We want a two-cup siphon coffee maker for the table: the kind where water climbs from a lower vessel into an upper one over a spirit burner, then comes back down as coffee. It's for home brewers and small cafés who buy it partly for the show, so they have to see the coffee move. Plan on 50,000 a year. It'll retail around €60, so aim for €20 ex works, boxed, with its burner and something to measure and stir the coffee.

One brew is 240 ml of water and 20 g of coffee, measured in two level helpings. The upper vessel should take at least 400 ml so people can stir without spilling. It has to stay under 400 mm tall and, measuring aside, fit on a 200 x 130 mm patch of table. Keep it below 1.2 kg dry, because people pour with one hand, and that hand must stay off the hot parts. It mustn't tip on a 10 degree slope with the whole brew up top, and it has to take a 20 N push when somebody presses the upper vessel home.

Whatever touches coffee must be fit for food at 100 °C. Pressure must never be able to build up, even if the filter clogs. The lower vessel should come out for washing without tools, and the upper one needs somewhere to stand while it's hot and dripping. I'd like at least 60 ml of fuel on board, a flame that survives the light draught of people walking past, and a way to put it out without blowing.

**Design reasoning**

**What the brew asks of the stand**

1. **Pressure.** With the brew up, its surface is about 160 mm above the end of the riser tube. That is 0.16 m × 9.81 = 1.6 kPa, so I design the seal for 2 kPa.

2. **Load.** Glass, lid and brew weigh about 0.6 kg, or 6 N. With the 20 N push, 26 N hangs on the stand.

**Hanging hot glass over a flame**

3. **One vessel above the other.** Side by side, two 87 mm vessels use 174 of the 200 mm and leave 26 mm for handle and fingers. Stacked, the maker is 354 mm tall. Both vessels are borosilicate, so the coffee shows.

4. **The post is the handle.** It stands 92 mm behind the flask's axis. Beside the globe the grip's radius is about 12.2 mm, which leaves 92 − 12.2 − 43.5 = 36 mm for fingers. A handle on the flask itself would need a second clamp.

5. **An 8 mm steel rod, bent once.** At the thread root, 26 N × 92 mm gives 90 MPa in bending. The base nut's preload adds 3.1 kN / 36.6 mm² = 85 MPa. The sum, 175 MPa, is below the 235 MPa yield of S235. With M6, bending alone would take 224 MPa.

6. **Phenolic grips, squeezed end to end.** A collar at the top of the post's thread and a nut under the base clamp two identical grips and a trim ring. At 5 N·m the collar bears at 3.1 kN / 121 mm² = 26 MPa. Polypropylene would creep at that pressure; phenolic carries it. A metal sleeve would take the load off the plastic but adds a piece, so a spring washer keeps a little of the preload after settling instead.

7. **A hollow horseshoe base.** A closed 3 mm steel plate of this outline (about 13,400 mm²) weighs 0.3 kg and lifts the burner. The open zinc casting lets the burner slide on the table. Coring takes about 40% out of each leg's section. The toes reach 27 mm past the flask's axis. A flat on the rod, in a D-shaped hole, keeps the arm over the middle.

**Holding a neck that no ring can pass**

8. **Two jaws.** The flask's neck is 33 mm, its lip 54 mm and its globe 87 mm, so a closed ring cannot go on. A fixed fork with a screw against the neck would put the whole force on one spot of glass. Two stainless jaws spread it round the neck, and the lip rests on their upper edges. Closed, they narrow to 26 mm in front of the neck, so it cannot slip out. Open, each has swung 8 degrees about the rivet, 29.5 mm from the neck's axis, and stands 4.1 mm further out. A neck that leans on one jaw is then 8.2 mm from the other, so the lip must reach more than 16.5 + 8.2 = 24.7 mm from its axis. A 37 mm lip would fall 6.2 mm short and could let the flask drop. This one reaches 27 mm, the last millimetre of it rounded.

9. **A cone on the thumb nut.** Each jaw is a lever on one rivet. The nut drives its cone, 18 degrees a side, between the tails and closes both jaws equally. At 0.5 N·m I estimate 75 N on the neck, to be tested. A small spring reopens the jaws in about three turns.

10. **One jaw shape.** One ear stands further out than the other, so two identical jaws interleave when one is turned over. The €20 aim decides this: one press tool instead of two.

**Water up, only coffee down**

11. **Vessel sizes.** The flask's 41.7 mm inner radius gives about 303 ml, with marks at 120 and 240 ml. The funnel holds over 550 ml: π × 40.7² × 108 mm above its step. Its stem ends 11.2 mm above the flask's floor, so about 19 ml stays behind and the glass does not boil dry while the coffee steeps.

12. **A wedge that gives.** A silicone gasket grips the 17 mm stem by stretch and wedges in the neck, whose bore is tooled to a 1:14 slope. A thin lip below the wedge follows a neck that is out of round. At 2 kPa steam lifts with about 1.2 N (π × 13.9² × 0.002), less than the loaded funnel's weight.

13. **A sprung filter.** A flannel-covered 56 mm plate is pulled onto the funnel's floor by a spring hooked to the stem's tip. I estimate 7 N. Over π × 28.5² mm² that is 2.7 kPa: more than the brew needs, yet low enough for a clogged filter to lift. The stem's 13.4 mm bore stays open and the lid sits loose on 0.5 mm pads. A bead chain on the flask's floor seeds bubbles.

14. **The lid is the parking stand.** Upside down, its socket guides the stem between three ribs, over a well for hook and chain. A separate stand would be one more moulding.

**A fire the user can move**

15. **A loose burner.** Drawing it out by its tab starts the coffee's return. The glass jar holds π × 31.8² × 25 = 79 ml, less a few for the wick. The wick's tip is 33 mm below the flask. A slotted steel windscreen surrounds the wick, and a steel cap smothers the flame.

16. **Scoop and paddle in one.** The bowl holds about 29 ml level, roughly 10 g of coffee.

**Making 50,000 a year**

- Base: zinc die casting, chromed; 2.5 mm walls, drafted, cored from below.
- Rod: threaded M8, bent at two diameters, milled, drilled, chromed.
- Collar, trim ring: turned free-cutting steel, chromed. Thumb nut: turned and knurled brass, chromed.
- Grips, gasket: compression moulded, with bores that draw off a core pin.
- Jaws: blanked and pressed from 1.5 mm stainless strip.
- Windscreen, cap, wick holder: drawn from 0.5 mm stainless, with rounded corners. Slotting leaves burrs that can cut a finger, so the windscreen is deburred after it and its edges are checked.
- Filter plate: perforated and blanked from 0.6 mm stainless.
- Springs, hook: stainless spring wire.
- Lid, burner holder, scoop: injection-moulded polypropylene, shaped to need no slides.
- Bought: flask, funnel, jar, filter cloth with drawstring, bead chain, wick, rivet, M8 nut and spring washer.

**Putting it together**

1. Screw the collar up the post to the end of its thread.
2. Run the thumb nut onto the arm, fit the jaws with their spring between them, and set the rivet.
3. Slide on grip, ring and grip. Enter the rod in the base and tighten washer and nut to 5 N·m.
4. Open the jaws, insert the flask and close them by hand.
5. Push the gasket up the stem, hook in the filter, plug the funnel into the flask and add the lid.
6. Press the jar into its holder. Add windscreen, wick, wick holder and cap, and slide the burner under.

**Against the brief**

- 240 ml brew, 400 ml upper vessel: met, 303 ml and over 550 ml.
- Two level helpings for 20 g: not shown. 2 × 29 = 58 ml weighs 20 g only at about 0.34 g/ml, and the weight varies with the grind. Helpings must be weighed and the bowl's depth set to suit.
- Height: met, 354 mm. Footprint: met, 173.5 x 115 mm, burner tab included.
- Mass: estimated at 1.0 kg, to be weighed.
- 10 degree slope: met by estimate. The centre of mass is about 170 mm up and 54 mm behind the toes, so it tips near 18 degrees. To be tested.
- 20 N push: met in the rod, 175 of 235 MPa. Jaws and rivet are to be tested.
- Hand off hot parts: 36 mm finger gap; grip temperature to be tested.
- Food at 100 °C: materials chosen for it; certificates to be obtained.
- No pressure build-up: open stem, loose lid, lifting filter; the clogged case is to be tested.
- Flask out without tools: met. The thumb nut turns by hand, and the jaws' mouth opens from 26 to about 37 mm for the 33 mm neck. Dropped glass cuts, so the lip rests on the open jaws too, and the flask hangs there until the user draws it forward.
- Parking place: met, by the lid, whose socket takes about 50 mm of the stem.
- Fuel: met, over 70 ml with the wick in.
- Draught: missed. The windscreen's rim is only level with the wick's tip, so the flame above it is exposed. The rim must rise round the flame, to a height found in a draught test. The cap must grow with it, and will then go on only with the burner drawn out.
- Putting out the flame: met, by the cap, which closes on the jar's step and clears the wick by 6 mm.
- €20: not costed. Pieces, assembly and the box, which isn't designed yet, must be priced before release. Identical jaws, identical grips, the dual-use lid and slide-free moulds serve it.

Other weak spots: the post's preload depends on phenolic with no metal stop (it must be measured after heating and settling, and a metal sleeve added if the post works loose), the polypropylene holder's temperature under the flame is unproven, and coffee may dribble over so wide a lip, so pouring is to be tested. The holder must be measured in a long burn; if it softens, it has to be phenolic, which is too brittle for a press fit on glass, so the jar would need another hold.

The model that follows still has the low windscreen, short cap and untried holder. I hold its release for all of them.

design.py (build123d, millimetres) builds the pieces and their assembly, and ends with product, the parts list, where each made piece names the folder of its shop programs. Its other words: bodies: what moves as one, the first standing still; joins: how the copies of a body hold; joints: a tree, each at 0 in the pose drawn; after: joints that move first; holds_by: the pair that keeps a setting, or hand, or load; loose: taken away before the rest moves; flexible: thin and springy; followers: pushed along until they touch; springs: their two ends; order: each copy with the way it comes from, and how far; show: about six seconds of the product at work; set: formed after fitting; comes_out: pulls right out; beside: lies by the product; in_place: wound, tied or threaded where it sits; carries: the load of its use; yearly: how many are made in a year; spec: the ratings, loads, sizes and flows of such a product; turn: leaves its place by turning; aside: pushed off its place meanwhile.

FILE: design.py
"""Two-cup siphon coffee maker with stand, spirit burner and scoop."""
import math

from build123d import *


# Stand
POST_X, ARM_Z = 92, 200
BASE_H, BASE_WALL, BASE_DRAFT, TOE_X = 10, 2.5, 4, -27
OUTER_X, OUTER_R, INNER_X, INNER_R = 41, 57.5, 29, 46
HEEL_X, HEEL_R, BOSS_H = 95, 17, 22
BOSS = [(0, 8), (15.6, 8), (14, 14.5, 15), (10.4, BOSS_H), (0, BOSS_H)]
POCKET_H, SLEEVE_R, SLEEVE_Z = 18, 7.5, 13  # a sleeve under the boss guides the rod and bears the nut
POCKET = [(0, 0), (12.5, 0), (12, 13, 5), (10, POCKET_H, 0.6), (SLEEVE_R + 0.3, POCKET_H, 0.6), (SLEEVE_R, SLEEVE_Z), (0, SLEEVE_Z)]  # takes a 13 mm socket
ROD_D, PITCH, TAP_DRILL, ROD_BEND, ROD_HOLE, KEY_PLAY = 8, 1.25, 6.8, 16, 8.2, 0.05  # M8 on both ends
ARM_TIP_X, THREAD_END_X = 25.5, 53
FOOT_Z, FLAT, FLAT_LENGTH = 2, 3, 22  # the flat keys the rod in the base's D-hole
GRIP_L, RING_D, RING_H, COLLAR_D, COLLAR_H = 66, 33, 4, 16, 14
COLLAR_THREAD, COLLAR_BORE = 10, 8.5  # it is screwed up to the end of the post's thread, and its plain bore covers the run-out
GRIP_BORE, SPIGOT_D, SPIGOT_H = 17, 16.4, 2  # the ring centres both grips
GRIP_OUTSIDE = [(16.2, 0), (16, 2.5, 3), (12.8, 13, 25), (12.1, 59, 1), (10.5, 59), (10.2, GRIP_L, 0.8)]
GRIP_INSIDE = [(4.2, GRIP_L), (GRIP_BORE / 2, 0)]  # one taper, so that collar and boss bear on solid wall
EDGE, TRIM = 0.5, 0.08  # broken edges; room for a trimmed rim
RING_Z = BOSS_H + GRIP_L + RING_H / 2
COLLAR_Z = RING_Z + RING_H / 2 + GRIP_L
ARM_THREAD, FOOT_THREAD = THREAD_END_X - ARM_TIP_X, COLLAR_Z + COLLAR_THREAD - FOOT_Z
WASHER_D, WASHER_H, NUT_FLATS, NUT_H = 14.8, 2, 13, 6.8  # DIN 127 B8 and ISO 4032 M8, tightened to 5 N m

# Clamp
NECK_R, NECK_BORE_R = 16.5, 12.6
JAW_T, BAND_H, BAND_END, FLARE_R, FLARE, ROOT_R = 1.5, 17, 123, 5, 68, 6
RIB_Z, RIB_R, RIB_H, RIB_FROM, RIB_ARC = 4, 2, 0.9, 30, 74
TAIL_Y, TAIL_END_X, RIDGE_R = 5.9, 42, 2
TAIL_EDGE = [(20, BAND_H / 2, 6), (28, 6.1, 12), (34, 6.1, 12), (TAIL_END_X, 4.5, 0.8)]  # level where it carries the ears
PIVOT_X, PIVOT_HOLE, TONGUE_T, EAR_R, EAR_PLAY = 29.5, 3.1, 5, 4, 0.15  # the ears swing on a flat tongue at the arm's tip
TONGUE_ROOT_R = 3
TONGUE_X = PIVOT_X + EAR_R + TONGUE_ROOT_R
EAR_LOW = TONGUE_T / 2 + EAR_PLAY
EAR_HIGH = EAR_LOW + JAW_T + EAR_PLAY  # one ear stands further out, so that two like jaws interleave
RIVET_D, RIVET_L, RIVET_HEAD_D, RIVET_HEAD_H = 3, 14, 6, 1.3  # DIN 6791, semi-tubular
RIVET_GRIP, ROLL_D, ROLL_H, RIVET_BORE = 2 * (EAR_HIGH + JAW_T) + EAR_PLAY, 4.8, 0.7, 2  # only the hollow tail is rolled over, so the shank doesn't swell
OPENER_X, OPENER_D, OPENER_WIRE, CUP_Y, CUP_R = 22, 4, 0.5, 5.5, 2.6  # the spring that opens the jaws sits in a cup in each ridge
OPENER_L = 2 * (CUP_Y + math.sqrt(CUP_R ** 2 - (OPENER_D / 2) ** 2))
THUMB_X, THUMB_D, THUMB_H, KNURLS = 43.5, 28, 4, 72
CONE_L, CONE_ROOT_D, CONE_TIP_D = 8.5, 14.2, 8.6  # it spreads the tails and so shuts the jaws
CONE_SLOPE = (CONE_ROOT_D - CONE_TIP_D) / 2 / CONE_L
SEAT_X = 38  # from here on, each tail is pressed to the cone's shape
THUMB_TURNS = (THREAD_END_X - THUMB_X - THUMB_H) / PITCH  # to the thread's end
JAW_SWING = 8

# Glass, gasket and lid
GLASS, FIRE_POLISH = 1.8, 0.8
GLOBE_Z, GLOBE_R, GLOBE_FLAT, LIP_R, LIP_H = 144.5, 43.5, 42, 27, 4.5  # the lip reaches both jaws even when they are open
CUP_MARKS, FUNNEL_MARKS, MARK_L, MARK_W, MARK_H = (-6, 17), (22, 27, 32), 10, 0.8, 0.1
FUNNEL_Z, FUNNEL_R, FUNNEL_H, STEP_R, STEM_R, STEM_L = 225, 43.5, 126.5, 36, 8.5, 109.5
GASKET_R, GASKET_HEAD, GASKET_L, GASKET_BORE_R = 18.5, 7.5, 31, 8
TAPER_Z, TAPER_SLOPE = 195, 1 / 14  # from here up the neck's bore widens, and the solid plug wedges in it
SEAL_LIP_H, SEAL_LIP_ROOT, SEAL_LIP_T = 10, 2.2, 1.2  # the plug ends in a straight lip, which gives in the neck and seals it if it is out of round
FLOOR_SLOPE = 0.3
LID_R, LID_H, LID_WALL, SOCKET_R, SOCKET_L, SOCKET_WALL, SOCKET_TAPER = 46.5, 19, 2, 15, 62, 1, 0.6
# The parked funnel's tip stands on the ribs' shoulders, over a well for hook and chain; between three ribs the stem gives way to the hook
SOCKET_RIBS, SOCKET_RIB_T, SOCKET_RIB_H, WELL_R, WELL_H, GUIDE_R, SOCKET_LEAD = 3, 1.7, 60, 6, 8, 9, 5
LID_PADS, LID_PAD_H = 3, 0.5  # air passes between them, over the funnel's rim

# Filter
PLATE_R, PLATE_T, CLOTH_T, HEM_R, HEM_LAP, HEM_GAP, STRING_D, STRING_END = 28, 0.6, 0.5, 18, 3.5, 5, 1, 10
PERFORATION_D, PERFORATIONS = 4, ((13, 10), (21.5, 18))
EYE_L, EYE_W, EYE_H = 14, 2.5, 2.4
SPRING_D, SPRING_WIRE, SPRING_L = 7, 0.8, 43
HOOK_WIRE, HOOK_BEND, HOOK_TIP, HOOK_PITCH, CHAIN_EYE_Z = 1, 1.7, 2, 1.5, 10
HANGING_BEADS, LYING_BEADS, BEAD_D, BEAD_PITCH, CURL_R, LINK_R, LINK_WIRE = 5, 9, 2.4, 2.8, 5, 1.8, 0.8
PLATE_Z = FUNNEL_Z + 5.1  # the cloth's edge is squeezed on the funnel's floor
SPRING_TOP = Vector(0, 0, PLATE_Z - EYE_H + PLATE_T - math.sqrt((SPRING_D / 2 - SPRING_WIRE) ** 2 - (EYE_W / 2) ** 2) + SPRING_D / 2)
HOOK_EYE_R = HOOK_BEND - HOOK_WIRE / 2
HOOK_AT = Vector(STEM_R - GLASS / 2, 0, FUNNEL_Z - STEM_L + HOOK_EYE_R)
PULL = Plane(HOOK_AT, Vector(0, 1, 0).cross(SPRING_TOP - HOOK_AT), SPRING_TOP - HOOK_AT)  # spring and hook lie on the line from the stem's rim to the plate
SPRING_Z = (SPRING_TOP - HOOK_AT).length - SPRING_L
HOOK_LEG, HOOK_Y = SPRING_Z + SPRING_WIRE - HOOK_EYE_R, 0.75 * HOOK_PITCH
LINK_AT = PULL.from_local_coords((-2 * HOOK_BEND, 0, CHAIN_EYE_Z)) - (0, 0, HOOK_EYE_R + LINK_R - LINK_WIRE / 2)

# Burner
HOLDER_R, HOLDER_H, HOLDER_WALL, TAB_X, TAB_Z, TAB_H, TAB_T, TAB_RIM_W, TAB_RIM_H = 37.5, 29, 2, -61, 7, 21, 4, 7, 2
JAR_R, JAR_H, JAR_WALL = 34.8, 31, 3
JAR_RIBS, JAR_RIB_R, JAR_RIB_H, JAR_RIB_TIGHT = 3, 1.2, 23, 0.15  # the jar is pushed in between them, and the wall gives
JAR_STEP_R, JAR_STEP_H, JAR_NECK_R, JAR_NECK_H, JAR_BORE_R, NECK_BEAD_R, NECK_BEAD_H = 15.5, 44, 12.3, 55, 9.5, 12.65, 46
WICK_D, WICK_OUT, WICK_BEND, WICK_CURL_R, WICK_CURL = 8, 3, 8, 12, 210  # its spare length lies on the jar's floor
VENT_D, VENT_R = 1, 8.5  # lets air into the jar, well below the flame
SHEET = 0.5
CAP = [(14.7, 0), (14.3, 30, 13), (0, 30)]
CAP_LIFT = 24.5
SCREEN = [(0, 0), (29.5, 0, 3), (38.5, 35, 2.5), (44.4, 35.5, 1), (44.5, 34)]  # the rim's edge is turned down, away from the hand
SCREEN_HOLE, SCREEN_TURN, SLOT_W, SLOT_ANGLE = 32, 21, 4, 15
SLOT_ENDS = ((32, 10), (35.5, 24))
SLOTS = [[(r * math.sin(math.radians(k * SLOT_ANGLE)), z) for r, z in SLOT_ENDS] for k in (-1, 0, 1)]
SKIRT_R, SKIRT_H, SLIT_ANGLE, SLIT_W, SLIT_Z = 12.5, 10, 30, 1.5, -2.2  # the slit skirt springs over the bead on the jar's neck
SLITS = [SKIRT_R * math.sin(math.radians(k * SLIT_ANGLE)) for k in (-1, 0, 1)]
TUBE_R, TUBE_H, WICK_HOLE = 5.2, 9, 7.5  # the tube grips the wick at its top and holds the flame above the glass
WICK_HOLDER = [(0, TUBE_H), (TUBE_R, TUBE_H, 1.2), (TUBE_R, 0, 2), (SKIRT_R, 0, 1.2), (SKIRT_R, -SKIRT_H)]
SHOULDER_Z, MOUTH_Z, CAP_Z = (HOLDER_WALL + h for h in (JAR_H, JAR_NECK_H, JAR_STEP_H + TRIM))
WICK_Z = MOUTH_Z + TUBE_H + SHEET + WICK_OUT

# Scoop
SCOOP_AT, SCOOP_TURN = (-80.5, -116, 0), 7
BOWL_R, BOWL_H, SCOOP_WALL, SCOOP_LIP = 26.5, 19.5, 1.8, 2.4
PADDLE_X, PADDLE_R, PADDLE_H, PADDLE_L, PADDLE_END_R = 161, 11.5, 3.5, 38, 26
SHANK_W, SHANK_T, SHANK_FROM, SHANK_TO, SHANK_CREST = 8, 4.2, 22, 154, 0.12
SHANK_NECK = ((0, 19), (6, 11), (14, 7))
GRIP_RIBS, GRIP_RIB_FROM, GRIP_RIB_PITCH = 18, 28, 3.5


def outline(corners):
    """A face through corners (u, v) or (u, v, radius)."""
    with BuildSketch() as sketch:
        with BuildLine():
            Polyline([c[:2] for c in corners], close=True)
        make_face()
        for u, v, radius in (c for c in corners if len(c) == 3):
            fillet(sketch.vertices().sort_by_distance((u, v, 0))[0], radius)
    return sketch.face()


def parallel(corners, gap):
    """The run of corners that lies gap to the left of these."""
    points = [Vector(c[:2]) for c in corners]
    normals = [(b - a).normalized().rotate(Axis.Z, 90) for a, b in zip(points, points[1:])]
    moved = []
    for corner, point, a, b in zip(corners, points, normals[:1] + normals, normals + normals[-1:]):
        point += (a + b) * gap / (1 + a.dot(b))
        moved.append((point.X, point.Y, *(r - math.copysign(gap, a.cross(b).Z) for r in corner[2:])))
    return moved


def revolved(corners, wall=0):
    """A solid about Z from a section (r, z), or from one side of a wall."""
    with BuildPart() as body:
        with BuildSketch(Plane.XZ):
            add(outline(corners + parallel(corners, wall)[::-1] if wall else corners))
        revolve(axis=Axis.Z)
    return body.part


def horseshoe(inset):
    with BuildSketch() as plan:
        for x, r, mode in ((OUTER_X, OUTER_R - inset, Mode.ADD), (INNER_X, INNER_R + inset, Mode.SUBTRACT)):
            with Locations((TOE_X, 0)):
                SlotCenterToCenter(2 * (x - TOE_X), 2 * r, mode=mode)
        with Locations((HEEL_X, 0)):
            Circle(HEEL_R - inset)
        split(bisect_by=Plane.YZ.offset(TOE_X + 2 * inset))
        fillet(plan.vertices().filter_by(lambda v: v.X > POST_X and abs(v.Y) > 1), 1.5 + inset)
    return plan.sketch


def make_base():
    with BuildPart() as hollow:  # the cored underside
        extrude(horseshoe(BASE_WALL), BASE_H - BASE_WALL, taper=BASE_DRAFT)
        fillet(hollow.edges().group_by(Axis.Z)[-1], 1)
    with BuildPart() as base:
        extrude(horseshoe(0), BASE_H, taper=BASE_DRAFT)
        with BuildSketch(Plane.XZ):  # sloping toes
            add(outline([(TOE_X - 1, 0), (TOE_X + 5, BASE_H + 1), (TOE_X - 1, BASE_H + 1)]))
        extrude(amount=2 * OUTER_R, both=True, mode=Mode.SUBTRACT)
        fillet(base.edges().group_by(Axis.Z)[-1], 2)
        with Locations((POST_X, 0)):
            add(revolved(BOSS))
            add(revolved(POCKET), mode=Mode.SUBTRACT)
        add(hollow, mode=Mode.SUBTRACT)
        with BuildSketch(Plane((POST_X, 0, BOSS_H))):  # D-hole
            Circle(ROD_D / 2 + KEY_PLAY)
            split(bisect_by=Plane.XZ.offset(-FLAT - KEY_PLAY))
        extrude(amount=SLEEVE_Z - BOSS_H, taper=-1, mode=Mode.SUBTRACT)
    return base.part


def make_rod():
    with BuildPart() as rod:
        with BuildLine(Plane.XZ):
            FilletPolyline((0, FOOT_Z), (0, ARM_Z), (ARM_TIP_X - POST_X, ARM_Z), radius=ROD_BEND)
        with BuildSketch(Plane.XY.offset(FOOT_Z)):
            Circle(ROD_D / 2)
        sweep()
        chamfer(rod.faces().filter_by(GeomType.PLANE).edges(), EDGE)
        with Locations((0, FLAT, FOOT_Z)):
            Box(ROD_D, ROD_D, FLAT_LENGTH, align=(Align.CENTER, Align.MIN, Align.MIN), mode=Mode.SUBTRACT)
        with BuildSketch(Plane.XZ):  # the tongue's flats
            with Locations([(TONGUE_X - POST_X, ARM_Z + side * (TONGUE_T + ROD_D) / 2) for side in (1, -1)]):
                RectangleRounded(2 * ROD_D, ROD_D, TONGUE_ROOT_R, align=(Align.MAX, Align.CENTER))
        extrude(amount=ROD_D, both=True, mode=Mode.SUBTRACT)
        with Locations((PIVOT_X - POST_X, 0, ARM_Z)):
            Hole(PIVOT_HOLE / 2)
    return rod.part


def make_collar():
    with BuildPart() as collar:
        with BuildSketch():
            Circle(COLLAR_D / 2)
        extrude(amount=COLLAR_H)
        chamfer(collar.edges().filter_by(GeomType.CIRCLE), EDGE)
        Hole(ROD_D / 2)
        with Locations((0, 0, COLLAR_H)):
            Hole(COLLAR_BORE / 2, COLLAR_H - COLLAR_THREAD)
    return collar.part


def make_grip():
    with BuildPart() as grip:
        with BuildSketch(Plane.XZ):
            add(outline(GRIP_OUTSIDE + GRIP_INSIDE))
        revolve(axis=Axis.Z)
    return grip.part


def make_trim_ring():
    with BuildPart() as ring:
        Cylinder(RING_D / 2, RING_H)
        chamfer(ring.edges().filter_by(GeomType.CIRCLE), EDGE)
        Cylinder(SPIGOT_D / 2, RING_H + 2 * SPIGOT_H)
        Hole(ROD_HOLE / 2)
    return ring.part


def cone_r(x):
    return CONE_ROOT_D / 2 - (THUMB_X - x) * CONE_SLOPE


def trough(ends, t):
    """Half a cone about X through two points (x, r), grown by t and carried straight back."""
    line = parallel(ends, t)
    with BuildPart() as body:
        with BuildSketch(Plane.XZ):
            add(outline(line + [(x, 0) for x, r in line[::-1]]))
        revolve(axis=Axis.X, revolution_arc=-180)
        extrude(body.faces().filter_by(Axis.Y), 2 * EAR_R)
    return body.part


def jaw_form(t):
    """All that lies within a jaw's inner face, grown by t; the neck's axis is the origin."""
    band_r, tail_y, back, end = NECK_R + t, TAIL_Y + t, -2 * EAR_R, TAIL_END_X + 4
    root = Vector(math.sqrt((NECK_R + ROOT_R) ** 2 - (TAIL_Y + ROOT_R) ** 2), TAIL_Y + ROOT_R)
    with BuildPart() as form:
        with BuildSketch(Plane.XZ.offset(-tail_y)):  # the tail is a tapering channel
            waist, run, flare_z = PIVOT_X - EAR_R - 1, 10, 20
            edge = [(waist - run, flare_z), (waist, EAR_HIGH, 3), (end + 5, EAR_HIGH), (end + 5, -EAR_LOW), (waist, -EAR_LOW, 3), (waist - run, -flare_z)]
            add(outline(parallel(edge, t)))
        extrude(amount=tail_y - back, dir=(0, -1, 0))
        fillet(form.edges().group_by(Axis.Y)[-1], JAW_T + t)
        split(bisect_by=Plane.YZ.offset(root.X))
        add(trough([(SEAT_X + dx, cone_r(SEAT_X) - dx / 2) for dx in (-30, 6)], t), mode=Mode.INTERSECT)  # it narrows into the seat
        add(trough([(x, cone_r(x)) for x in (THUMB_X - CONE_L, end + 2)], t))  # the seat lies on the cone, each side of the ridge
        split(bisect_by=Plane.YZ.offset(end), keep=Keep.BOTTOM)
        with BuildSketch():  # band with a flared tip
            with BuildLine():
                start = math.degrees(math.atan2(root.Y, root.X))
                blend = JernArc((root.X, tail_y), (-1, 0), ROOT_R - t, start - 90)
                band = JernArc(blend @ 1, blend % 1, band_r, BAND_END - start)
                flare = JernArc(band @ 1, band % 1, FLARE_R - t, -FLARE)
                tip = flare @ 1 + (flare % 1) * 4
                Polyline(flare @ 1, tip, (tip.X, back), (root.X, back), blend @ 0)
            make_face()
        extrude(amount=BAND_H, both=True)
        with BuildSketch(Plane.YZ):  # ridge along the tail
            SlotCenterPoint((TAIL_Y / 2, 0), (TAIL_Y, 0), 2 * (RIDGE_R + t))
        extrude(amount=end)
        with Locations((OPENER_X, CUP_Y)):  # cup for the spring
            Sphere(CUP_R + t)
        rib_at = NECK_R + RIB_H - RIB_R
        for z in (-RIB_Z, RIB_Z):
            with BuildSketch(Plane.XZ.rotated((0, 0, RIB_FROM))):
                with Locations((rib_at, z)):
                    Circle(RIB_R + t)
            revolve(axis=Axis.Z, revolution_arc=RIB_ARC)
            with Locations((0, 0, z)), PolarLocations(rib_at, 2, RIB_FROM, RIB_ARC, endpoint=True):
                Sphere(RIB_R + t, rotation=(90, 0, 0))
    return form.part


def make_jaw():
    tip_x, lip_y = -15, TAIL_Y - JAW_T
    with BuildPart() as jaw:
        add(jaw_form(JAW_T))
        add(jaw_form(0), mode=Mode.SUBTRACT)
        with BuildSketch(Plane.XZ):
            edge = [(tip_x, BAND_H / 2, 1), *TAIL_EDGE]
            add(outline(edge + [(x, -z, *r) for x, z, *r in edge[::-1]]))
        extrude(amount=2 * NECK_R, both=True, mode=Mode.INTERSECT)
        with BuildSketch():  # the channel's sides are cut back to two ears
            with Locations((0, lip_y)):
                Rectangle(3 * TAIL_END_X, 2 * NECK_R, align=(Align.CENTER, Align.MIN))
            SlotCenterPoint((PIVOT_X, lip_y), (PIVOT_X, 0), 2 * EAR_R)
            with Locations((PIVOT_X, 0)):
                Circle(PIVOT_HOLE / 2, mode=Mode.SUBTRACT)
        extrude(amount=BAND_H, both=True, mode=Mode.INTERSECT)
    return jaw.part


def make_rivet():
    shank, bore, tail = RIVET_D / 2, RIVET_BORE / 2, -RIVET_GRIP - ROLL_H
    return revolved([(0, RIVET_HEAD_H), (RIVET_HEAD_D / 2, RIVET_HEAD_H, 1.1), (RIVET_HEAD_D / 2, 0), (shank, 0), (shank, -RIVET_GRIP),
                     (ROLL_D / 2, -RIVET_GRIP), (ROLL_D / 2, tail, 0.6), (bore, tail, 0.6), (bore, ROLL_H - RIVET_GRIP), (0, ROLL_H - RIVET_GRIP)])


def make_thumb_nut():
    with BuildPart() as nut:
        with BuildSketch():
            Circle(THUMB_D / 2)
        extrude(amount=-THUMB_H)
        chamfer(nut.edges().filter_by(GeomType.CIRCLE), EDGE)
        with BuildSketch():  # straight knurl
            with PolarLocations(THUMB_D / 2, KNURLS):
                Rectangle(0.4, 0.4, rotation=45)
        extrude(amount=-THUMB_H, mode=Mode.SUBTRACT)
        Cone(CONE_ROOT_D / 2, CONE_TIP_D / 2, CONE_L, align=(Align.CENTER, Align.CENTER, Align.MIN))
        Hole(ROD_D / 2)
    return nut.part


def make_base_nut():
    with BuildPart() as nut:
        with BuildSketch():
            RegularPolygon(NUT_FLATS / 2, 6, major_radius=False)
        extrude(amount=NUT_H)
        Hole(ROD_D / 2)
    return nut.part


def tube(outer, inner, length):
    with BuildPart() as body:
        with BuildSketch():
            Circle(outer / 2)
            Circle(inner / 2, mode=Mode.SUBTRACT)
        extrude(amount=length)
    return body.part


def make_lock_washer():
    return tube(WASHER_D, ROD_HOLE, WASHER_H)


def make_jaw_spring():
    return tube(OPENER_D, OPENER_D - 2 * OPENER_WIRE, OPENER_L)


def marks(skin, heights):
    """Level marks on the front of a glass: fired-on enamel, which stands on the unbroken wall."""
    with BuildPart() as ticks:
        with BuildSketch(Plane.XZ):
            with Locations([(0, z) for z in heights]):
                Rectangle(MARK_L, MARK_W)
        extrude(amount=2 * FUNNEL_R)
        add(skin, mode=Mode.INTERSECT)
    return ticks.part


def taper_r(z):
    return NECK_BORE_R + (z - TAPER_Z) * TAPER_SLOPE

def make_flask():
    lip_z = ARM_Z + BAND_H / 2 + TRIM - GLOBE_Z
    with BuildPart() as flask:
        for inset, neck, mode in ((0, NECK_R, Mode.ADD), (GLASS, NECK_BORE_R, Mode.SUBTRACT)):
            with BuildSketch(Plane.XZ) as section:
                Circle(GLOBE_R - inset)
                Rectangle(2 * neck, lip_z + LIP_H, align=(Align.CENTER, Align.MIN))
                with Locations((0, inset - GLOBE_FLAT)):
                    Rectangle(2 * GLOBE_R, 3 * GLOBE_R, align=Align.MIN, mode=Mode.INTERSECT)
                fillet(section.vertices().sort_by_distance((neck, GLOBE_R, 0))[0], 10 + inset)
                if not inset:  # the lip rests on the jaws
                    add(outline([(0, lip_z), (LIP_R, lip_z, 1), (LIP_R, lip_z + LIP_H, 1.9), (0, lip_z + LIP_H)]))
                else:  # the mouth is tooled to the gasket's taper
                    add(outline([(r, z - GLOBE_Z) for r, z in ((0, TAPER_Z), (NECK_BORE_R, TAPER_Z), (taper_r(FUNNEL_Z), FUNNEL_Z), (0, FUNNEL_Z))]))
            revolve(axis=Axis.Z, mode=mode)
        fillet(flask.edges().group_by(Axis.Z)[-1].sort_by(SortBy.RADIUS)[0], 1.5)
        add(marks(Solid.make_sphere(GLOBE_R + MARK_H) - Solid.make_sphere(GLOBE_R - 1), CUP_MARKS))
    return flask.part

def make_funnel():
    belly_r = FUNNEL_R - 1
    with BuildPart() as funnel:
        add(revolved([(STEM_R, -STEM_L), (STEM_R, 0, 1.5), (GASKET_R, 0, 5), (STEP_R, FLOOR_SLOPE * (STEP_R - GASKET_R), 6),
                      (STEP_R, 15, 2), (belly_r, 18, 6), (belly_r, 40, 50), (FUNNEL_R, 100, 50), (FUNNEL_R, FUNNEL_H)], GLASS))
        ends = funnel.edges().group_by(Axis.Z)
        fillet(ends[0] + ends[-1], FIRE_POLISH)
        add(marks(tube(2 * (belly_r + MARK_H), 2 * (belly_r - 1), FUNNEL_H), FUNNEL_MARKS))
    return funnel.part


def make_gasket():
    """Drawn free. On the stem its plug swells 0.3 a side, and then lies on the neck's taper at this depth."""
    root = SEAL_LIP_H - GASKET_L
    top_r, lip_r = (math.sqrt(taper_r(FUNNEL_Z + z) ** 2 - STEM_R ** 2 + GASKET_BORE_R ** 2) for z in (-GASKET_HEAD, root))
    outside = [(GASKET_R, 0, EDGE), (GASKET_R - 1.2, -GASKET_HEAD, 2), (top_r, -GASKET_HEAD, EDGE), (lip_r, root), (lip_r, -GASKET_L, EDGE)]
    inside = [(lip_r - SEAL_LIP_T, -GASKET_L, EDGE), (lip_r - SEAL_LIP_ROOT, root, 1.5), (GASKET_BORE_R, root, EDGE), (GASKET_BORE_R, 0, 2)]
    return revolved(outside + inside)


def make_lid():
    bore, shoulder = SOCKET_R - SOCKET_WALL, WELL_H + GUIDE_R - WELL_R
    with BuildPart() as lid:
        with BuildSketch():
            with PolarLocations(WELL_R - 1, SOCKET_RIBS):
                Rectangle(SOCKET_R - WELL_R + 0.8, SOCKET_RIB_T, align=(Align.MIN, Align.CENTER))
        extrude(amount=-SOCKET_RIB_H, taper=0.5)
        add(revolved([(0, 0), (WELL_R - 0.2, 0), (WELL_R, -WELL_H), (GUIDE_R, -shoulder), (GUIDE_R + 0.4, SOCKET_LEAD - SOCKET_RIB_H, 5),
                      (bore + 0.1, -SOCKET_RIB_H), (0, -SOCKET_RIB_H)]), mode=Mode.SUBTRACT)
        add(revolved([(LID_R, LID_WALL - LID_H), (LID_R - 0.35, LID_WALL, 3), (0, LID_WALL)], LID_WALL))
        add(revolved([(SOCKET_R + SOCKET_TAPER, 0), (SOCKET_R, -SOCKET_L), (bore, -SOCKET_L), (bore - SOCKET_TAPER, 0)]))
        fillet(lid.edges().sort_by_distance((0, SOCKET_R + SOCKET_TAPER, 0))[0], EDGE)
        with BuildSketch():
            with PolarLocations(FUNNEL_R - 1, LID_PADS, 30):
                Rectangle(5, 3)
        extrude(amount=-LID_PAD_H)
    return lid.part


def make_filter_plate():
    with BuildPart() as plate:
        with BuildSketch():
            Circle(PLATE_R)
            for radius, count in PERFORATIONS:
                with PolarLocations(radius, count):
                    Circle(PERFORATION_D / 2, mode=Mode.SUBTRACT)
            Rectangle(EYE_L + 2, EYE_W, mode=Mode.SUBTRACT)
        extrude(amount=PLATE_T)
        with BuildSketch(Plane.XZ):  # lanced eye for the spring
            x = EYE_L / 2
            eye = [(-x - 1, 0), (-x, 0), (EYE_H - x, -EYE_H), (x - EYE_H, -EYE_H), (x, 0), (x + 1, 0)]
            add(outline(eye + [(x, z + PLATE_T) for x, z in eye[::-1]]))
        extrude(amount=EYE_W / 2, both=True)
    return plate.part


def make_filter_cloth():
    """A flannel disc, drawn under the plate by the string in its hem."""
    rim, top, fold = PLATE_R + CLOTH_T, PLATE_T + CLOTH_T, STRING_D / 2 + CLOTH_T
    with BuildPart() as cloth:
        add(revolved([(HEM_R + HEM_LAP, -CLOTH_T), (rim, -CLOTH_T, 0.6), (rim, top, 0.6), (0, top)], CLOTH_T))
        with BuildSketch(Plane.XZ):  # the edge is folded round the string and stitched to the cloth
            with Locations((HEM_R, 0)):
                add(outline([(-fold, 0, 0.9), (-fold, -2 * fold, 0.9), (0.6, -2 * fold, 0.9), (1.6, -2 * CLOTH_T), (HEM_LAP, -2 * CLOTH_T), (HEM_LAP, 0)]))
            with Locations((HEM_R, -fold)):
                Circle(STRING_D / 2, mode=Mode.SUBTRACT)
        revolve(axis=Axis.Z)
        Box(HEM_GAP, HEM_R + HEM_LAP - 1, 3 * fold, align=(Align.CENTER, Align.MIN, Align.MAX), mode=Mode.SUBTRACT)  # the string's ends come out here
    return cloth.part


def make_drawstring():
    with BuildPart() as string:
        Torus(HEM_R, STRING_D / 2)
        with Locations((0, HEM_R, 0)):  # the knot and its two ends
            Sphere(0.9 * STRING_D)
            for turn in (-35, 35):
                Cylinder(0.4 * STRING_D, STRING_END, rotation=(100, turn, 0), align=(Align.CENTER, Align.CENTER, Align.MIN))
    return string.part


def make_spring():
    loop = SPRING_D - 3 * SPRING_WIRE
    with BuildPart() as spring:
        with Locations((0, 0, loop)):
            add(tube(SPRING_D, SPRING_D - 2 * SPRING_WIRE, SPRING_L - 2 * loop))
        with Locations((0, 0, SPRING_D / 2), (0, 0, SPRING_L - SPRING_D / 2)):
            Torus((SPRING_D - SPRING_WIRE) / 2, SPRING_WIRE / 2, rotation=(90, 0, 0))
    return spring.part


def make_hook():
    """An eye for the spring, an eye for the chain, and a J that hugs the stem's rim."""
    turn = [Vector(-HOOK_BEND, -HOOK_PITCH * k / 12, 0).rotate(Axis.Y, -30 * k) for k in range(13)]
    spring_eye = [p + (0, 0, HOOK_LEG) for p in turn]
    chain_eye = [Vector(-2 * HOOK_BEND - p.X, -HOOK_PITCH - p.Y, CHAIN_EYE_Z + p.Z) for p in turn]
    with BuildPart() as hook:
        with BuildLine():
            Spline(spring_eye, tangents=[(0, 0, -1), (0, 0, -1)], tangent_scalars=[1, 1])
            Line(spring_eye[-1], chain_eye[0])
            Spline(chain_eye, tangents=[(0, 0, -1), (0, 0, -1)], tangent_scalars=[1, 1])
            Line(chain_eye[-1], (-HOOK_BEND, 0, 0))
            ThreePointArc((-HOOK_BEND, 0, 0), (0, 0, -HOOK_BEND), (HOOK_BEND, 0, 0))
            Line((HOOK_BEND, 0, 0), (HOOK_BEND, 0, HOOK_TIP))
        with BuildSketch(Plane(spring_eye[0])):
            Circle(HOOK_WIRE / 2)
        sweep()
    return hook.part


def make_bead_chain():
    """It hangs from its ring and curls on the flask's floor; unhooked, it reaches out of the stem."""
    low = GLOBE_Z - GLOBE_FLAT + GLASS + BEAD_D / 2 + 0.2 - LINK_AT.Z
    beads = [Vector(0, 0, low + k * BEAD_PITCH) for k in range(HANGING_BEADS, 0, -1)]
    beads += [Vector(CURL_R, 0, low).rotate(Axis.Z, math.degrees(k * BEAD_PITCH / CURL_R)) - (CURL_R, 0, 0) for k in range(LYING_BEADS)]
    with BuildPart() as chain:
        Torus(LINK_R, LINK_WIRE / 2, rotation=(0, 90, 90))
        with Locations(beads):
            Sphere(BEAD_D / 2)
        for a, b in zip([Vector(0, 0, -LINK_R)] + beads, beads):
            with Locations(Plane((a + b) / 2, z_dir=b - a)):
                Cylinder(LINK_WIRE / 3, (b - a).length)
    return chain.part


def make_burner_holder():
    inner = HOLDER_R - HOLDER_WALL
    with BuildPart() as holder:
        add(revolved([(0, 0), (HOLDER_R, 0, 3), (HOLDER_R + 0.7, HOLDER_H - 4), (HOLDER_R + 2, HOLDER_H - 3.5, 0.8), (HOLDER_R + 2.1, HOLDER_H, 1), (0, HOLDER_H)]))
        with BuildSketch(Plane((TAB_X, 0, TAB_Z + TAB_H))):
            RectangleRounded(-TAB_X - inner + 2, TAB_T, 1.2, align=(Align.MIN, Align.CENTER))
        extrude(amount=-TAB_H, taper=1)
        with BuildSketch(Plane((TAB_X - EDGE, 0, TAB_Z + TAB_H))):  # a rim along the tab's top
            RectangleRounded(-TAB_X - inner + 2, TAB_RIM_W, 1.2, align=(Align.MIN, Align.CENTER))
        extrude(amount=-TAB_RIM_H, taper=1)
        add(revolved([(0, HOLDER_WALL), (inner, HOLDER_WALL, 1), (inner + 0.8, HOLDER_H), (0, HOLDER_H)]), mode=Mode.SUBTRACT)
        with PolarLocations(JAR_R - JAR_RIB_TIGHT + JAR_RIB_R, JAR_RIBS):  # ribs with a lead-in
            add(revolved([(0, HOLDER_WALL - 0.5), (JAR_RIB_R, HOLDER_WALL - 0.5), (JAR_RIB_R, JAR_RIB_H - 3), (0.3, JAR_RIB_H), (0, JAR_RIB_H)]))
    return holder.part


def make_fuel_jar():
    inner, roof = JAR_R - JAR_WALL, JAR_H - JAR_WALL
    bead = [(JAR_NECK_R, NECK_BEAD_H - 1.5), (NECK_BEAD_R, NECK_BEAD_H - 0.5), (NECK_BEAD_R, NECK_BEAD_H + 0.5), (JAR_NECK_R, NECK_BEAD_H + 2)]
    return revolved([(0, 0), (JAR_R, 0, 4), (JAR_R, JAR_H, 5), (JAR_STEP_R, JAR_H, 0.4), (JAR_STEP_R, JAR_STEP_H, 0.5), (JAR_NECK_R, JAR_STEP_H), *bead,
                     (JAR_NECK_R, JAR_NECK_H, 1.3), (JAR_BORE_R, JAR_NECK_H, 1), (JAR_BORE_R, roof, 4), (inner, roof, 3), (inner, JAR_WALL, 2), (0, JAR_WALL)])


def make_wick():
    low = HOLDER_WALL + JAR_WALL + WICK_D / 2 + TRIM - WICK_Z
    with BuildPart() as wick:
        with BuildLine():
            Line((0, 0, 0), (0, 0, low + WICK_BEND))
            TangentArc((0, 0, low + WICK_BEND), (WICK_BEND, 0, low), tangent=(0, 0, -1))
            TangentArc((WICK_BEND, 0, low), Vector(0, -WICK_CURL_R, low).rotate(Axis.Z, WICK_CURL) + (WICK_BEND, WICK_CURL_R, 0), tangent=(1, 0, 0))
        with BuildSketch():
            Circle(WICK_D / 2)
        sweep()
    return wick.part


def make_wick_holder():
    with BuildPart() as holder:
        add(revolved(WICK_HOLDER, SHEET))
        Hole(WICK_HOLE / 2)
        with BuildSketch(Plane.XZ, Plane.YZ):  # four groups of three slits
            for u in SLITS:
                SlotCenterPoint((u, -SKIRT_H), (u, SLIT_Z), SLIT_W)
        extrude(amount=2 * SKIRT_R, both=True, mode=Mode.SUBTRACT)
        with Locations((0, VENT_R)):
            Hole(VENT_D / 2)
    return holder.part


def make_snuffer_cap():
    return revolved(CAP, SHEET)


def make_windscreen():
    with BuildPart() as screen:
        add(revolved(SCREEN, SHEET))
        Hole(SCREEN_HOLE / 2)
        with BuildSketch(Plane.XZ, Plane.YZ):  # four groups of three air slots
            for low, high in SLOTS:
                SlotCenterPoint((Vector(low) + Vector(high)) / 2, high, SLOT_W)
        extrude(amount=SCREEN[-1][0], both=True, mode=Mode.SUBTRACT)
    return screen.part


def dish(radius, depth, hollow):
    """Half the section of the scoop's bowl or paddle, or of the hollow in it."""
    top, inner = depth + SCOOP_LIP, radius - SCOOP_WALL
    if hollow:
        return outline([(0, SCOOP_WALL), (inner - depth / 25, SCOOP_WALL, depth - SCOOP_WALL), (inner, top), (0, top)])
    return outline([(0, 0), (radius - depth / 30, 0, depth - 0.3), (radius, depth), (radius - 0.1, top, 0.6), (0, top)])


def shank_line():
    start, end = Vector(SHANK_FROM, 0, BOWL_H), Vector(SHANK_TO, 0, PADDLE_H)
    with BuildLine() as line:
        crest = TangentArc(start, start + (end - start) * SHANK_CREST, tangent=(1, 0, 0))
        TangentArc(crest @ 1, end, tangent=crest % 1)
    return line.wire()


def make_scoop():
    path = shank_line()
    spots = [(GRIP_RIB_FROM + k * GRIP_RIB_PITCH) / path.length for k in range(GRIP_RIBS)]
    with BuildPart() as scoop:
        with BuildSketch(Plane(path @ 0, (0, 1, 0), (1, 0, 0))):
            SlotOverall(SHANK_W, SHANK_T)
        sweep(path=path)
        for along, width in SHANK_NECK:  # the shank widens into the bowl
            with BuildSketch(Plane(path @ (along / path.length), (0, 1, 0), path % (along / path.length))):
                Ellipse(width / 2, SHANK_T / 2 - 0.2)
        loft()
        with BuildSketch(*[Plane(path @ s, path % s, (path % s).cross(Vector(0, 1, 0))) for s in spots]):
            RectangleRounded(2.7, SHANK_W + 0.6, 1.2)
        extrude(amount=SHANK_T / 2 + 0.2, both=True, taper=20)
        for hollow, mode in ((False, Mode.ADD), (True, Mode.SUBTRACT)):
            with BuildSketch(Plane.YZ):
                add(dish(BOWL_R, BOWL_H, hollow))
            revolve(axis=Axis.Z, mode=mode)
            with BuildSketch(Plane.YZ.offset(PADDLE_X)):
                add(dish(PADDLE_R, PADDLE_H, hollow))
            revolve(axis=Axis((PADDLE_X, 0, 0), (0, 0, 1)), revolution_arc=180, mode=mode)
            with BuildSketch(Plane.YZ.offset(PADDLE_X)):
                add(dish(PADDLE_R, PADDLE_H, hollow))
                mirror(about=Plane.YZ)
            extrude(amount=PADDLE_L, dir=(1, 0, 0), mode=mode)
        with BuildSketch(Plane.XZ):  # the paddle's rim falls toward its end
            end, top = PADDLE_X + PADDLE_L, PADDLE_H + SCOOP_LIP + 0.1
            add(outline([(PADDLE_X, top), (end, PADDLE_H + 0.3), (end, top)]))
        extrude(amount=2 * PADDLE_R, both=True, mode=Mode.SUBTRACT)
        with BuildSketch():  # its end is rounded
            with Locations((end, 0)):
                Rectangle(PADDLE_R, 2.2 * PADDLE_R)
            with Locations((end - EDGE - PADDLE_END_R, 0)):
                Circle(PADDLE_END_R, mode=Mode.SUBTRACT)
        extrude(amount=top, mode=Mode.SUBTRACT)
    return scoop.part


if __name__ == "__main__":
    grip, jaw = make_grip(), make_jaw()
    assembly = Compound(children=[
        Location((0, 0, 0)) * make_base(),  # Base-1
        Location((POST_X, 0, 0)) * make_rod(),  # Rod-1
        Location((POST_X, 0, COLLAR_Z)) * make_collar(),  # Collar-1
        Location((POST_X, 0, RING_Z + RING_H / 2)) * grip,  # Grip-1
        Location((POST_X, 0, RING_Z - RING_H / 2), (180, 0, 0)) * grip,  # Grip-2
        Location((POST_X, 0, RING_Z)) * make_trim_ring(),  # Trim ring-1
        Location((POST_X, 0, SLEEVE_Z - WASHER_H)) * make_lock_washer(),  # Lock washer-1
        Location((POST_X, 0, SLEEVE_Z - WASHER_H - NUT_H)) * make_base_nut(),  # Base nut-1
        Location((0, 0, ARM_Z)) * jaw,  # Jaw-1
        Location((0, 0, ARM_Z), (180, 0, 0)) * jaw,  # Jaw-2
        Location((PIVOT_X, 0, ARM_Z + EAR_HIGH + JAW_T + EAR_PLAY)) * make_rivet(),  # Rivet-1
        Location((OPENER_X, OPENER_L / 2, ARM_Z), (90, 0, 0)) * make_jaw_spring(),  # Jaw spring-1
        Location((THUMB_X, 0, ARM_Z), (0, -90, 0)) * make_thumb_nut(),  # Thumb nut-1
        Location((0, 0, GLOBE_Z)) * make_flask(),  # Flask-1
        Location((0, 0, FUNNEL_Z)) * make_funnel(),  # Funnel-1
        Location((0, 0, FUNNEL_Z)) * make_gasket(),  # Gasket-1
        Location((0, 0, FUNNEL_Z + FUNNEL_H + LID_PAD_H)) * make_lid(),  # Lid-1
        Location((0, 0, PLATE_Z)) * make_filter_plate(),  # Filter plate-1
        Location((0, 0, PLATE_Z)) * make_filter_cloth(),  # Filter cloth-1
        Location((0, 0, PLATE_Z - CLOTH_T - STRING_D / 2)) * make_drawstring(),  # Drawstring-1
        Location(PULL) * Location((0, 0, SPRING_Z), (0, 0, 90)) * make_spring(),  # Spring-1
        Location(PULL) * Location((0, HOOK_Y, 0)) * make_hook(),  # Hook-1
        Location(LINK_AT) * make_bead_chain(),  # Bead chain-1
        Location((0, 0, 0)) * make_burner_holder(),  # Burner holder-1
        Location((0, 0, HOLDER_WALL)) * make_fuel_jar(),  # Fuel jar-1
        Location((0, 0, SHOULDER_Z), (0, 0, SCREEN_TURN)) * make_windscreen(),  # Windscreen-1
        Location((0, 0, MOUTH_Z)) * make_wick_holder(),  # Wick holder-1
        Location((0, 0, WICK_Z)) * make_wick(),  # Wick-1
        Location((0, 0, CAP_Z)) * make_snuffer_cap(),  # Snuffer cap-1
        Location(SCOOP_AT, (0, 0, SCOOP_TURN)) * make_scoop(),  # Scoop-1
    ])

STAINLESS, SPRING_STEEL, UP, DOWN, LEFT = "stainless steel 304", "stainless spring steel 301", [0, 0, 1], [0, 0, -1], [-1, 0, 0]
M8 = {"d": ROD_D, "pitch": PITCH}
product = {
    "name": "Siphon coffee maker",
    "yearly": 50000,
    "pieces": {
        "Base": {"folder": "base", "material": "zinc", "finish": "chrome"},
        "Rod": {"folder": "rod", "material": "mild steel S235", "finish": "chrome", "threads": [
            {"male": True, **M8, "from": [0, 0, FOOT_Z], "to": [0, 0, FOOT_Z + FOOT_THREAD]},
            {"male": True, **M8, "from": [ARM_TIP_X - POST_X, 0, ARM_Z], "to": [THREAD_END_X - POST_X, 0, ARM_Z]}]},
        "Collar": {"folder": "collar", "material": "free-cutting steel 11SMnPb30", "finish": "chrome",
                   "threads": [{"male": False, **M8, "from": [0, 0, 0], "to": [0, 0, COLLAR_THREAD]}]},
        "Grip": {"folder": "grip", "material": "bakelite", "finish": "black plastic"},
        "Trim ring": {"folder": "trim_ring", "material": "free-cutting steel 11SMnPb30", "finish": "chrome"},
        "Lock washer": {"bought": "spring lock washer DIN 127 B8", "material": "spring steel", "finish": "zinc steel"},
        "Base nut": {"bought": "ISO4032 M8"},
        "Jaw": {"folder": "jaw", "material": STAINLESS, "finish": "polished stainless steel"},
        "Rivet": {"bought": f"semi-tubular rivet DIN 6791 {RIVET_D}x{RIVET_L}", "material": STAINLESS, "finish": "stainless steel", "set": True},
        "Jaw spring": {"folder": "jaw_spring", "material": SPRING_STEEL, "finish": "stainless steel"},
        "Thumb nut": {"folder": "thumb_nut", "material": "brass C360", "finish": "chrome",
                      "threads": [{"male": False, **M8, "from": [0, 0, -THUMB_H], "to": [0, 0, CONE_L]}]},
        "Flask": {"bought": f"borosilicate siphon flask, 2 cups, {2 * LIP_R} mm lip", "material": "glass", "finish": "clear"},
        "Funnel": {"bought": "borosilicate siphon funnel, 2 cups", "material": "glass", "finish": "clear"},

        "Gasket": {"folder": "gasket", "material": "silicone", "finish": "black rubber"},
        "Lid": {"folder": "lid", "material": "PP", "finish": "black plastic"},
        "Filter plate": {"folder": "filter_plate", "material": STAINLESS, "finish": "stainless steel"},
        "Filter cloth": {"bought": "sewn flannel siphon filter with drawstring, for a 56 mm plate", "material": "cotton", "finish": "white fabric"},
        "Drawstring": {"bought": "cotton twine 1 mm, in the filter's hem", "material": "cotton", "finish": "white fabric"},
        "Spring": {"folder": "spring", "material": SPRING_STEEL, "finish": "stainless steel"},
        "Hook": {"folder": "hook", "material": SPRING_STEEL, "finish": "stainless steel"},
        "Bead chain": {"bought": "stainless bead chain 2.4 mm with end ring", "material": STAINLESS, "finish": "stainless steel"},
        "Burner holder": {"folder": "burner_holder", "material": "PP", "finish": "black plastic"},
        "Fuel jar": {"bought": "smoked glass spirit burner jar 80 ml", "material": "glass", "finish": "#26242a paint"},
        "Windscreen": {"folder": "windscreen", "material": STAINLESS, "finish": "polished stainless steel"},
        "Wick holder": {"folder": "wick_holder", "material": STAINLESS, "finish": "stainless steel", "flexible": True},
        "Wick": {"bought": "round cotton wick 8 mm", "material": "cotton", "finish": "white fabric"},
        "Snuffer cap": {"folder": "snuffer_cap", "material": STAINLESS, "finish": "polished stainless steel"},
        "Scoop": {"folder": "scoop", "material": "PP", "finish": "black plastic"},
    },

    "bodies": {
        "stand": ["Base-1"],
        "thumb nut": ["Thumb nut-1"],
        "rear jaw": ["Jaw-1"],
        "front jaw": ["Jaw-2", "Rivet-1"],
        "flask": ["Flask-1"],
        # The filter unhooks for washing, and the burner's pieces lift apart for filling; each stays with its body
        "funnel": ["Funnel-1", "Gasket-1", "Filter plate-1", "Filter cloth-1", "Drawstring-1", "Spring-1", "Hook-1", "Bead chain-1"],
        "lid": ["Lid-1"],
        "burner": ["Burner holder-1", "Fuel jar-1", "Windscreen-1", "Wick holder-1", "Wick-1"],
        "cap": ["Snuffer cap-1"],
    },
    "joins": [
        ["Rivet-1", "Jaw-2", "stake"],  # clinched on the lowest ear; it turns in the rod and in the other jaw
        ["Gasket-1", "Funnel-1", "press"],  # stretched over the stem
        ["Drawstring-1", "Filter cloth-1", "sew"],  # sewn into the hem, drawn tight and knotted
        ["Bead chain-1", "Hook-1", "linked"], ["Spring-1", "Filter plate-1", "linked"], ["Hook-1", "Spring-1", "linked"],
        ["Filter cloth-1", "Funnel-1", "rests"],  # the spring pulls it onto the glass
        ["Fuel jar-1", "Burner holder-1", "press"], ["Windscreen-1", "Fuel jar-1", "rests"], ["Wick holder-1", "Fuel jar-1", "clamp"],
        ["Wick-1", "Wick holder-1", "press"],  # pinched in the tube's top, and pulled through it to set the flame
    ],
    "joints": [
        # At 0 the flask's neck stops the nut; on a thinner neck it runs up to 1.5 mm further
        {"name": "thumb nut", "type": "screw", "on": "stand", "moves": "thumb nut", "at": [THUMB_X, 0, ARM_Z], "axis": [1, 0, 0], "pitch": PITCH, "range": [0, 360 * THUMB_TURNS]},
        {"name": "rear jaw", "type": "hinge", "on": "stand", "moves": "rear jaw", "at": [PIVOT_X, 0, ARM_Z], "axis": DOWN, "range": [0, JAW_SWING]},
        {"name": "front jaw", "type": "hinge", "on": "stand", "moves": "front jaw", "at": [PIVOT_X, 0, ARM_Z], "axis": UP, "range": [0, JAW_SWING]},
        {"name": "flask", "type": "slide", "on": "stand", "moves": "flask", "at": [0, 0, ARM_Z], "axis": LEFT, "range": [0, 60], "comes_out": True, "after": {"thumb nut": 360 * THUMB_TURNS}},
        {"name": "funnel", "type": "slide", "on": "flask", "moves": "funnel", "at": [0, 0, FUNNEL_Z], "axis": UP, "range": [0, 115], "comes_out": True, "holds_by": ["Gasket-1", "Flask-1"]},
        {"name": "lid", "type": "slide", "on": "funnel", "moves": "lid", "at": [0, 0, FUNNEL_Z + FUNNEL_H], "axis": UP, "range": [0, 70], "loose": True},
        {"name": "burner", "type": "slide", "on": "stand", "moves": "burner", "at": [0, 0, 0], "axis": LEFT, "range": [0, 100], "loose": True},
        {"name": "cap", "type": "turn-slide", "on": "burner", "moves": "cap", "at": [TAB_X, 0, CAP_Z], "axis": UP,
         "range": {"slide": [0, CAP_LIFT], "turn": [-100, 0]}, "after": {"cap.slide": CAP_LIFT}, "loose": True},
    ],
    "followers": [{"joint": "rear jaw", "between": ["Jaw-1", "Thumb nut-1"], "toward": 1},
                  {"joint": "front jaw", "between": ["Jaw-2", "Thumb nut-1"], "toward": 1}],
    "springs": [{"copy": "Jaw spring-1", "from": ["rear jaw", [OPENER_X, OPENER_L / 2, ARM_Z]], "to": ["front jaw", [OPENER_X, -OPENER_L / 2, ARM_Z]]},
                {"copy": "Spring-1", "from": ["funnel", list(PULL.from_local_coords((0, 0, SPRING_Z)))], "to": ["funnel", list(SPRING_TOP)]}],
    "order": [
        {"group": "post", "steps": [
            {"put": ["Rod-1"]},
            {"put": ["Collar-1"], "from": DOWN, "travel": 170},
            {"put": ["Thumb nut-1"], "from": LEFT, "travel": 30},
            {"put": ["Jaw-1"], "from": [0, 1, 0], "travel": 20},
            {"put": ["Jaw spring-1"], "from": [0, -1, 0], "travel": 20},
            {"put": ["Jaw-2"], "from": [0, -1, 0], "travel": 20},
            {"put": ["Rivet-1"], "from": UP, "travel": 20},
            {"put": ["Grip-1"], "from": DOWN, "travel": 160},
            {"put": ["Trim ring-1"], "from": DOWN, "travel": 95},
            {"put": ["Grip-2"], "from": DOWN, "travel": 90}]},
        {"put": ["Base-1"]},
        {"put": ["@post"], "from": UP, "travel": 30},
        {"put": ["Lock washer-1"], "from": DOWN, "travel": 25},
        {"put": ["Base nut-1"], "from": DOWN, "travel": 25},
        {"put": ["Flask-1"], "path": [[0, 4, 0], [-60, 0, 0]], "aside": {"Jaw-1": [0, 8, 0]}},
        {"group": "filter", "steps": [
            {"put": ["Filter plate-1"]},
            {"put": ["Filter cloth-1"], "from": UP, "travel": 15},
            {"put": ["Drawstring-1"], "in_place": "tied"},
            {"put": ["Spring-1"], "in_place": "opened"}]},
        {"group": "funnel", "steps": [
            {"put": ["Funnel-1"]},
            {"put": ["Gasket-1"], "from": DOWN, "travel": 115},
            {"put": ["@filter"], "from": UP, "travel": 180},
            {"put": ["Hook-1"], "in_place": "threaded"},  # hook and chain are linked on first and drawn down the stem
            {"put": ["Bead chain-1"], "in_place": "opened"}]},
        {"put": ["@funnel"], "from": UP, "travel": 115},
        {"put": ["Lid-1"], "from": UP, "travel": 70},
        {"group": "burner", "steps": [
            {"put": ["Burner holder-1"]},
            {"put": ["Fuel jar-1"], "from": UP, "travel": 35},
            {"put": ["Windscreen-1"], "from": UP, "travel": 35},
            {"put": ["Wick-1"], "in_place": "threaded"},
            {"put": ["Wick holder-1"], "from": UP, "travel": 30},
            {"put": ["Snuffer cap-1"], "from": UP, "travel": 30}]},
        {"put": ["@burner"], "from": LEFT, "travel": 100},
        {"put": ["Scoop-1"], "from": UP, "travel": 30},
    ],
    "show": [{"move": {"cap.slide": CAP_LIFT}, "seconds": 0.5}, {"move": {"cap.turn": -100, "lid": 70}, "seconds": 0.9},
             {"move": {"lid": 0}, "seconds": 0.8}, {"move": {"burner": 100, "cap.turn": 0}, "seconds": 0.9},
             {"move": {"funnel": 115, "cap.slide": 0}, "seconds": 1.1},
             {"move": {"thumb nut": 360 * THUMB_TURNS}, "seconds": 1.4}, {"move": {"flask": 60}, "seconds": 0.8}],
    "carries": [{"on": ["Funnel-1"], "newtons": 25}],  # the brew, and the hand that seats the funnel
    "beside": ["Scoop-1"],
    "spec": {"size": [None, None, 354], "hot": {"Wick-1": 800},  # the flame on its tip; the rest is wet with spirit
             "loads": [{"joint": "thumb nut", "newton_metres": 0.5}],
             "flows": [{"of": "water", "bar": 0.02, "in": [0, -4, FUNNEL_Z - STEM_L + 2], "out": [0, -5, FUNNEL_Z]}],  # and on through the porous cloth
             "work": [{"drive": "thumb nut", "by": "finger", "out": "front jaw", "travel": 7}]},
}
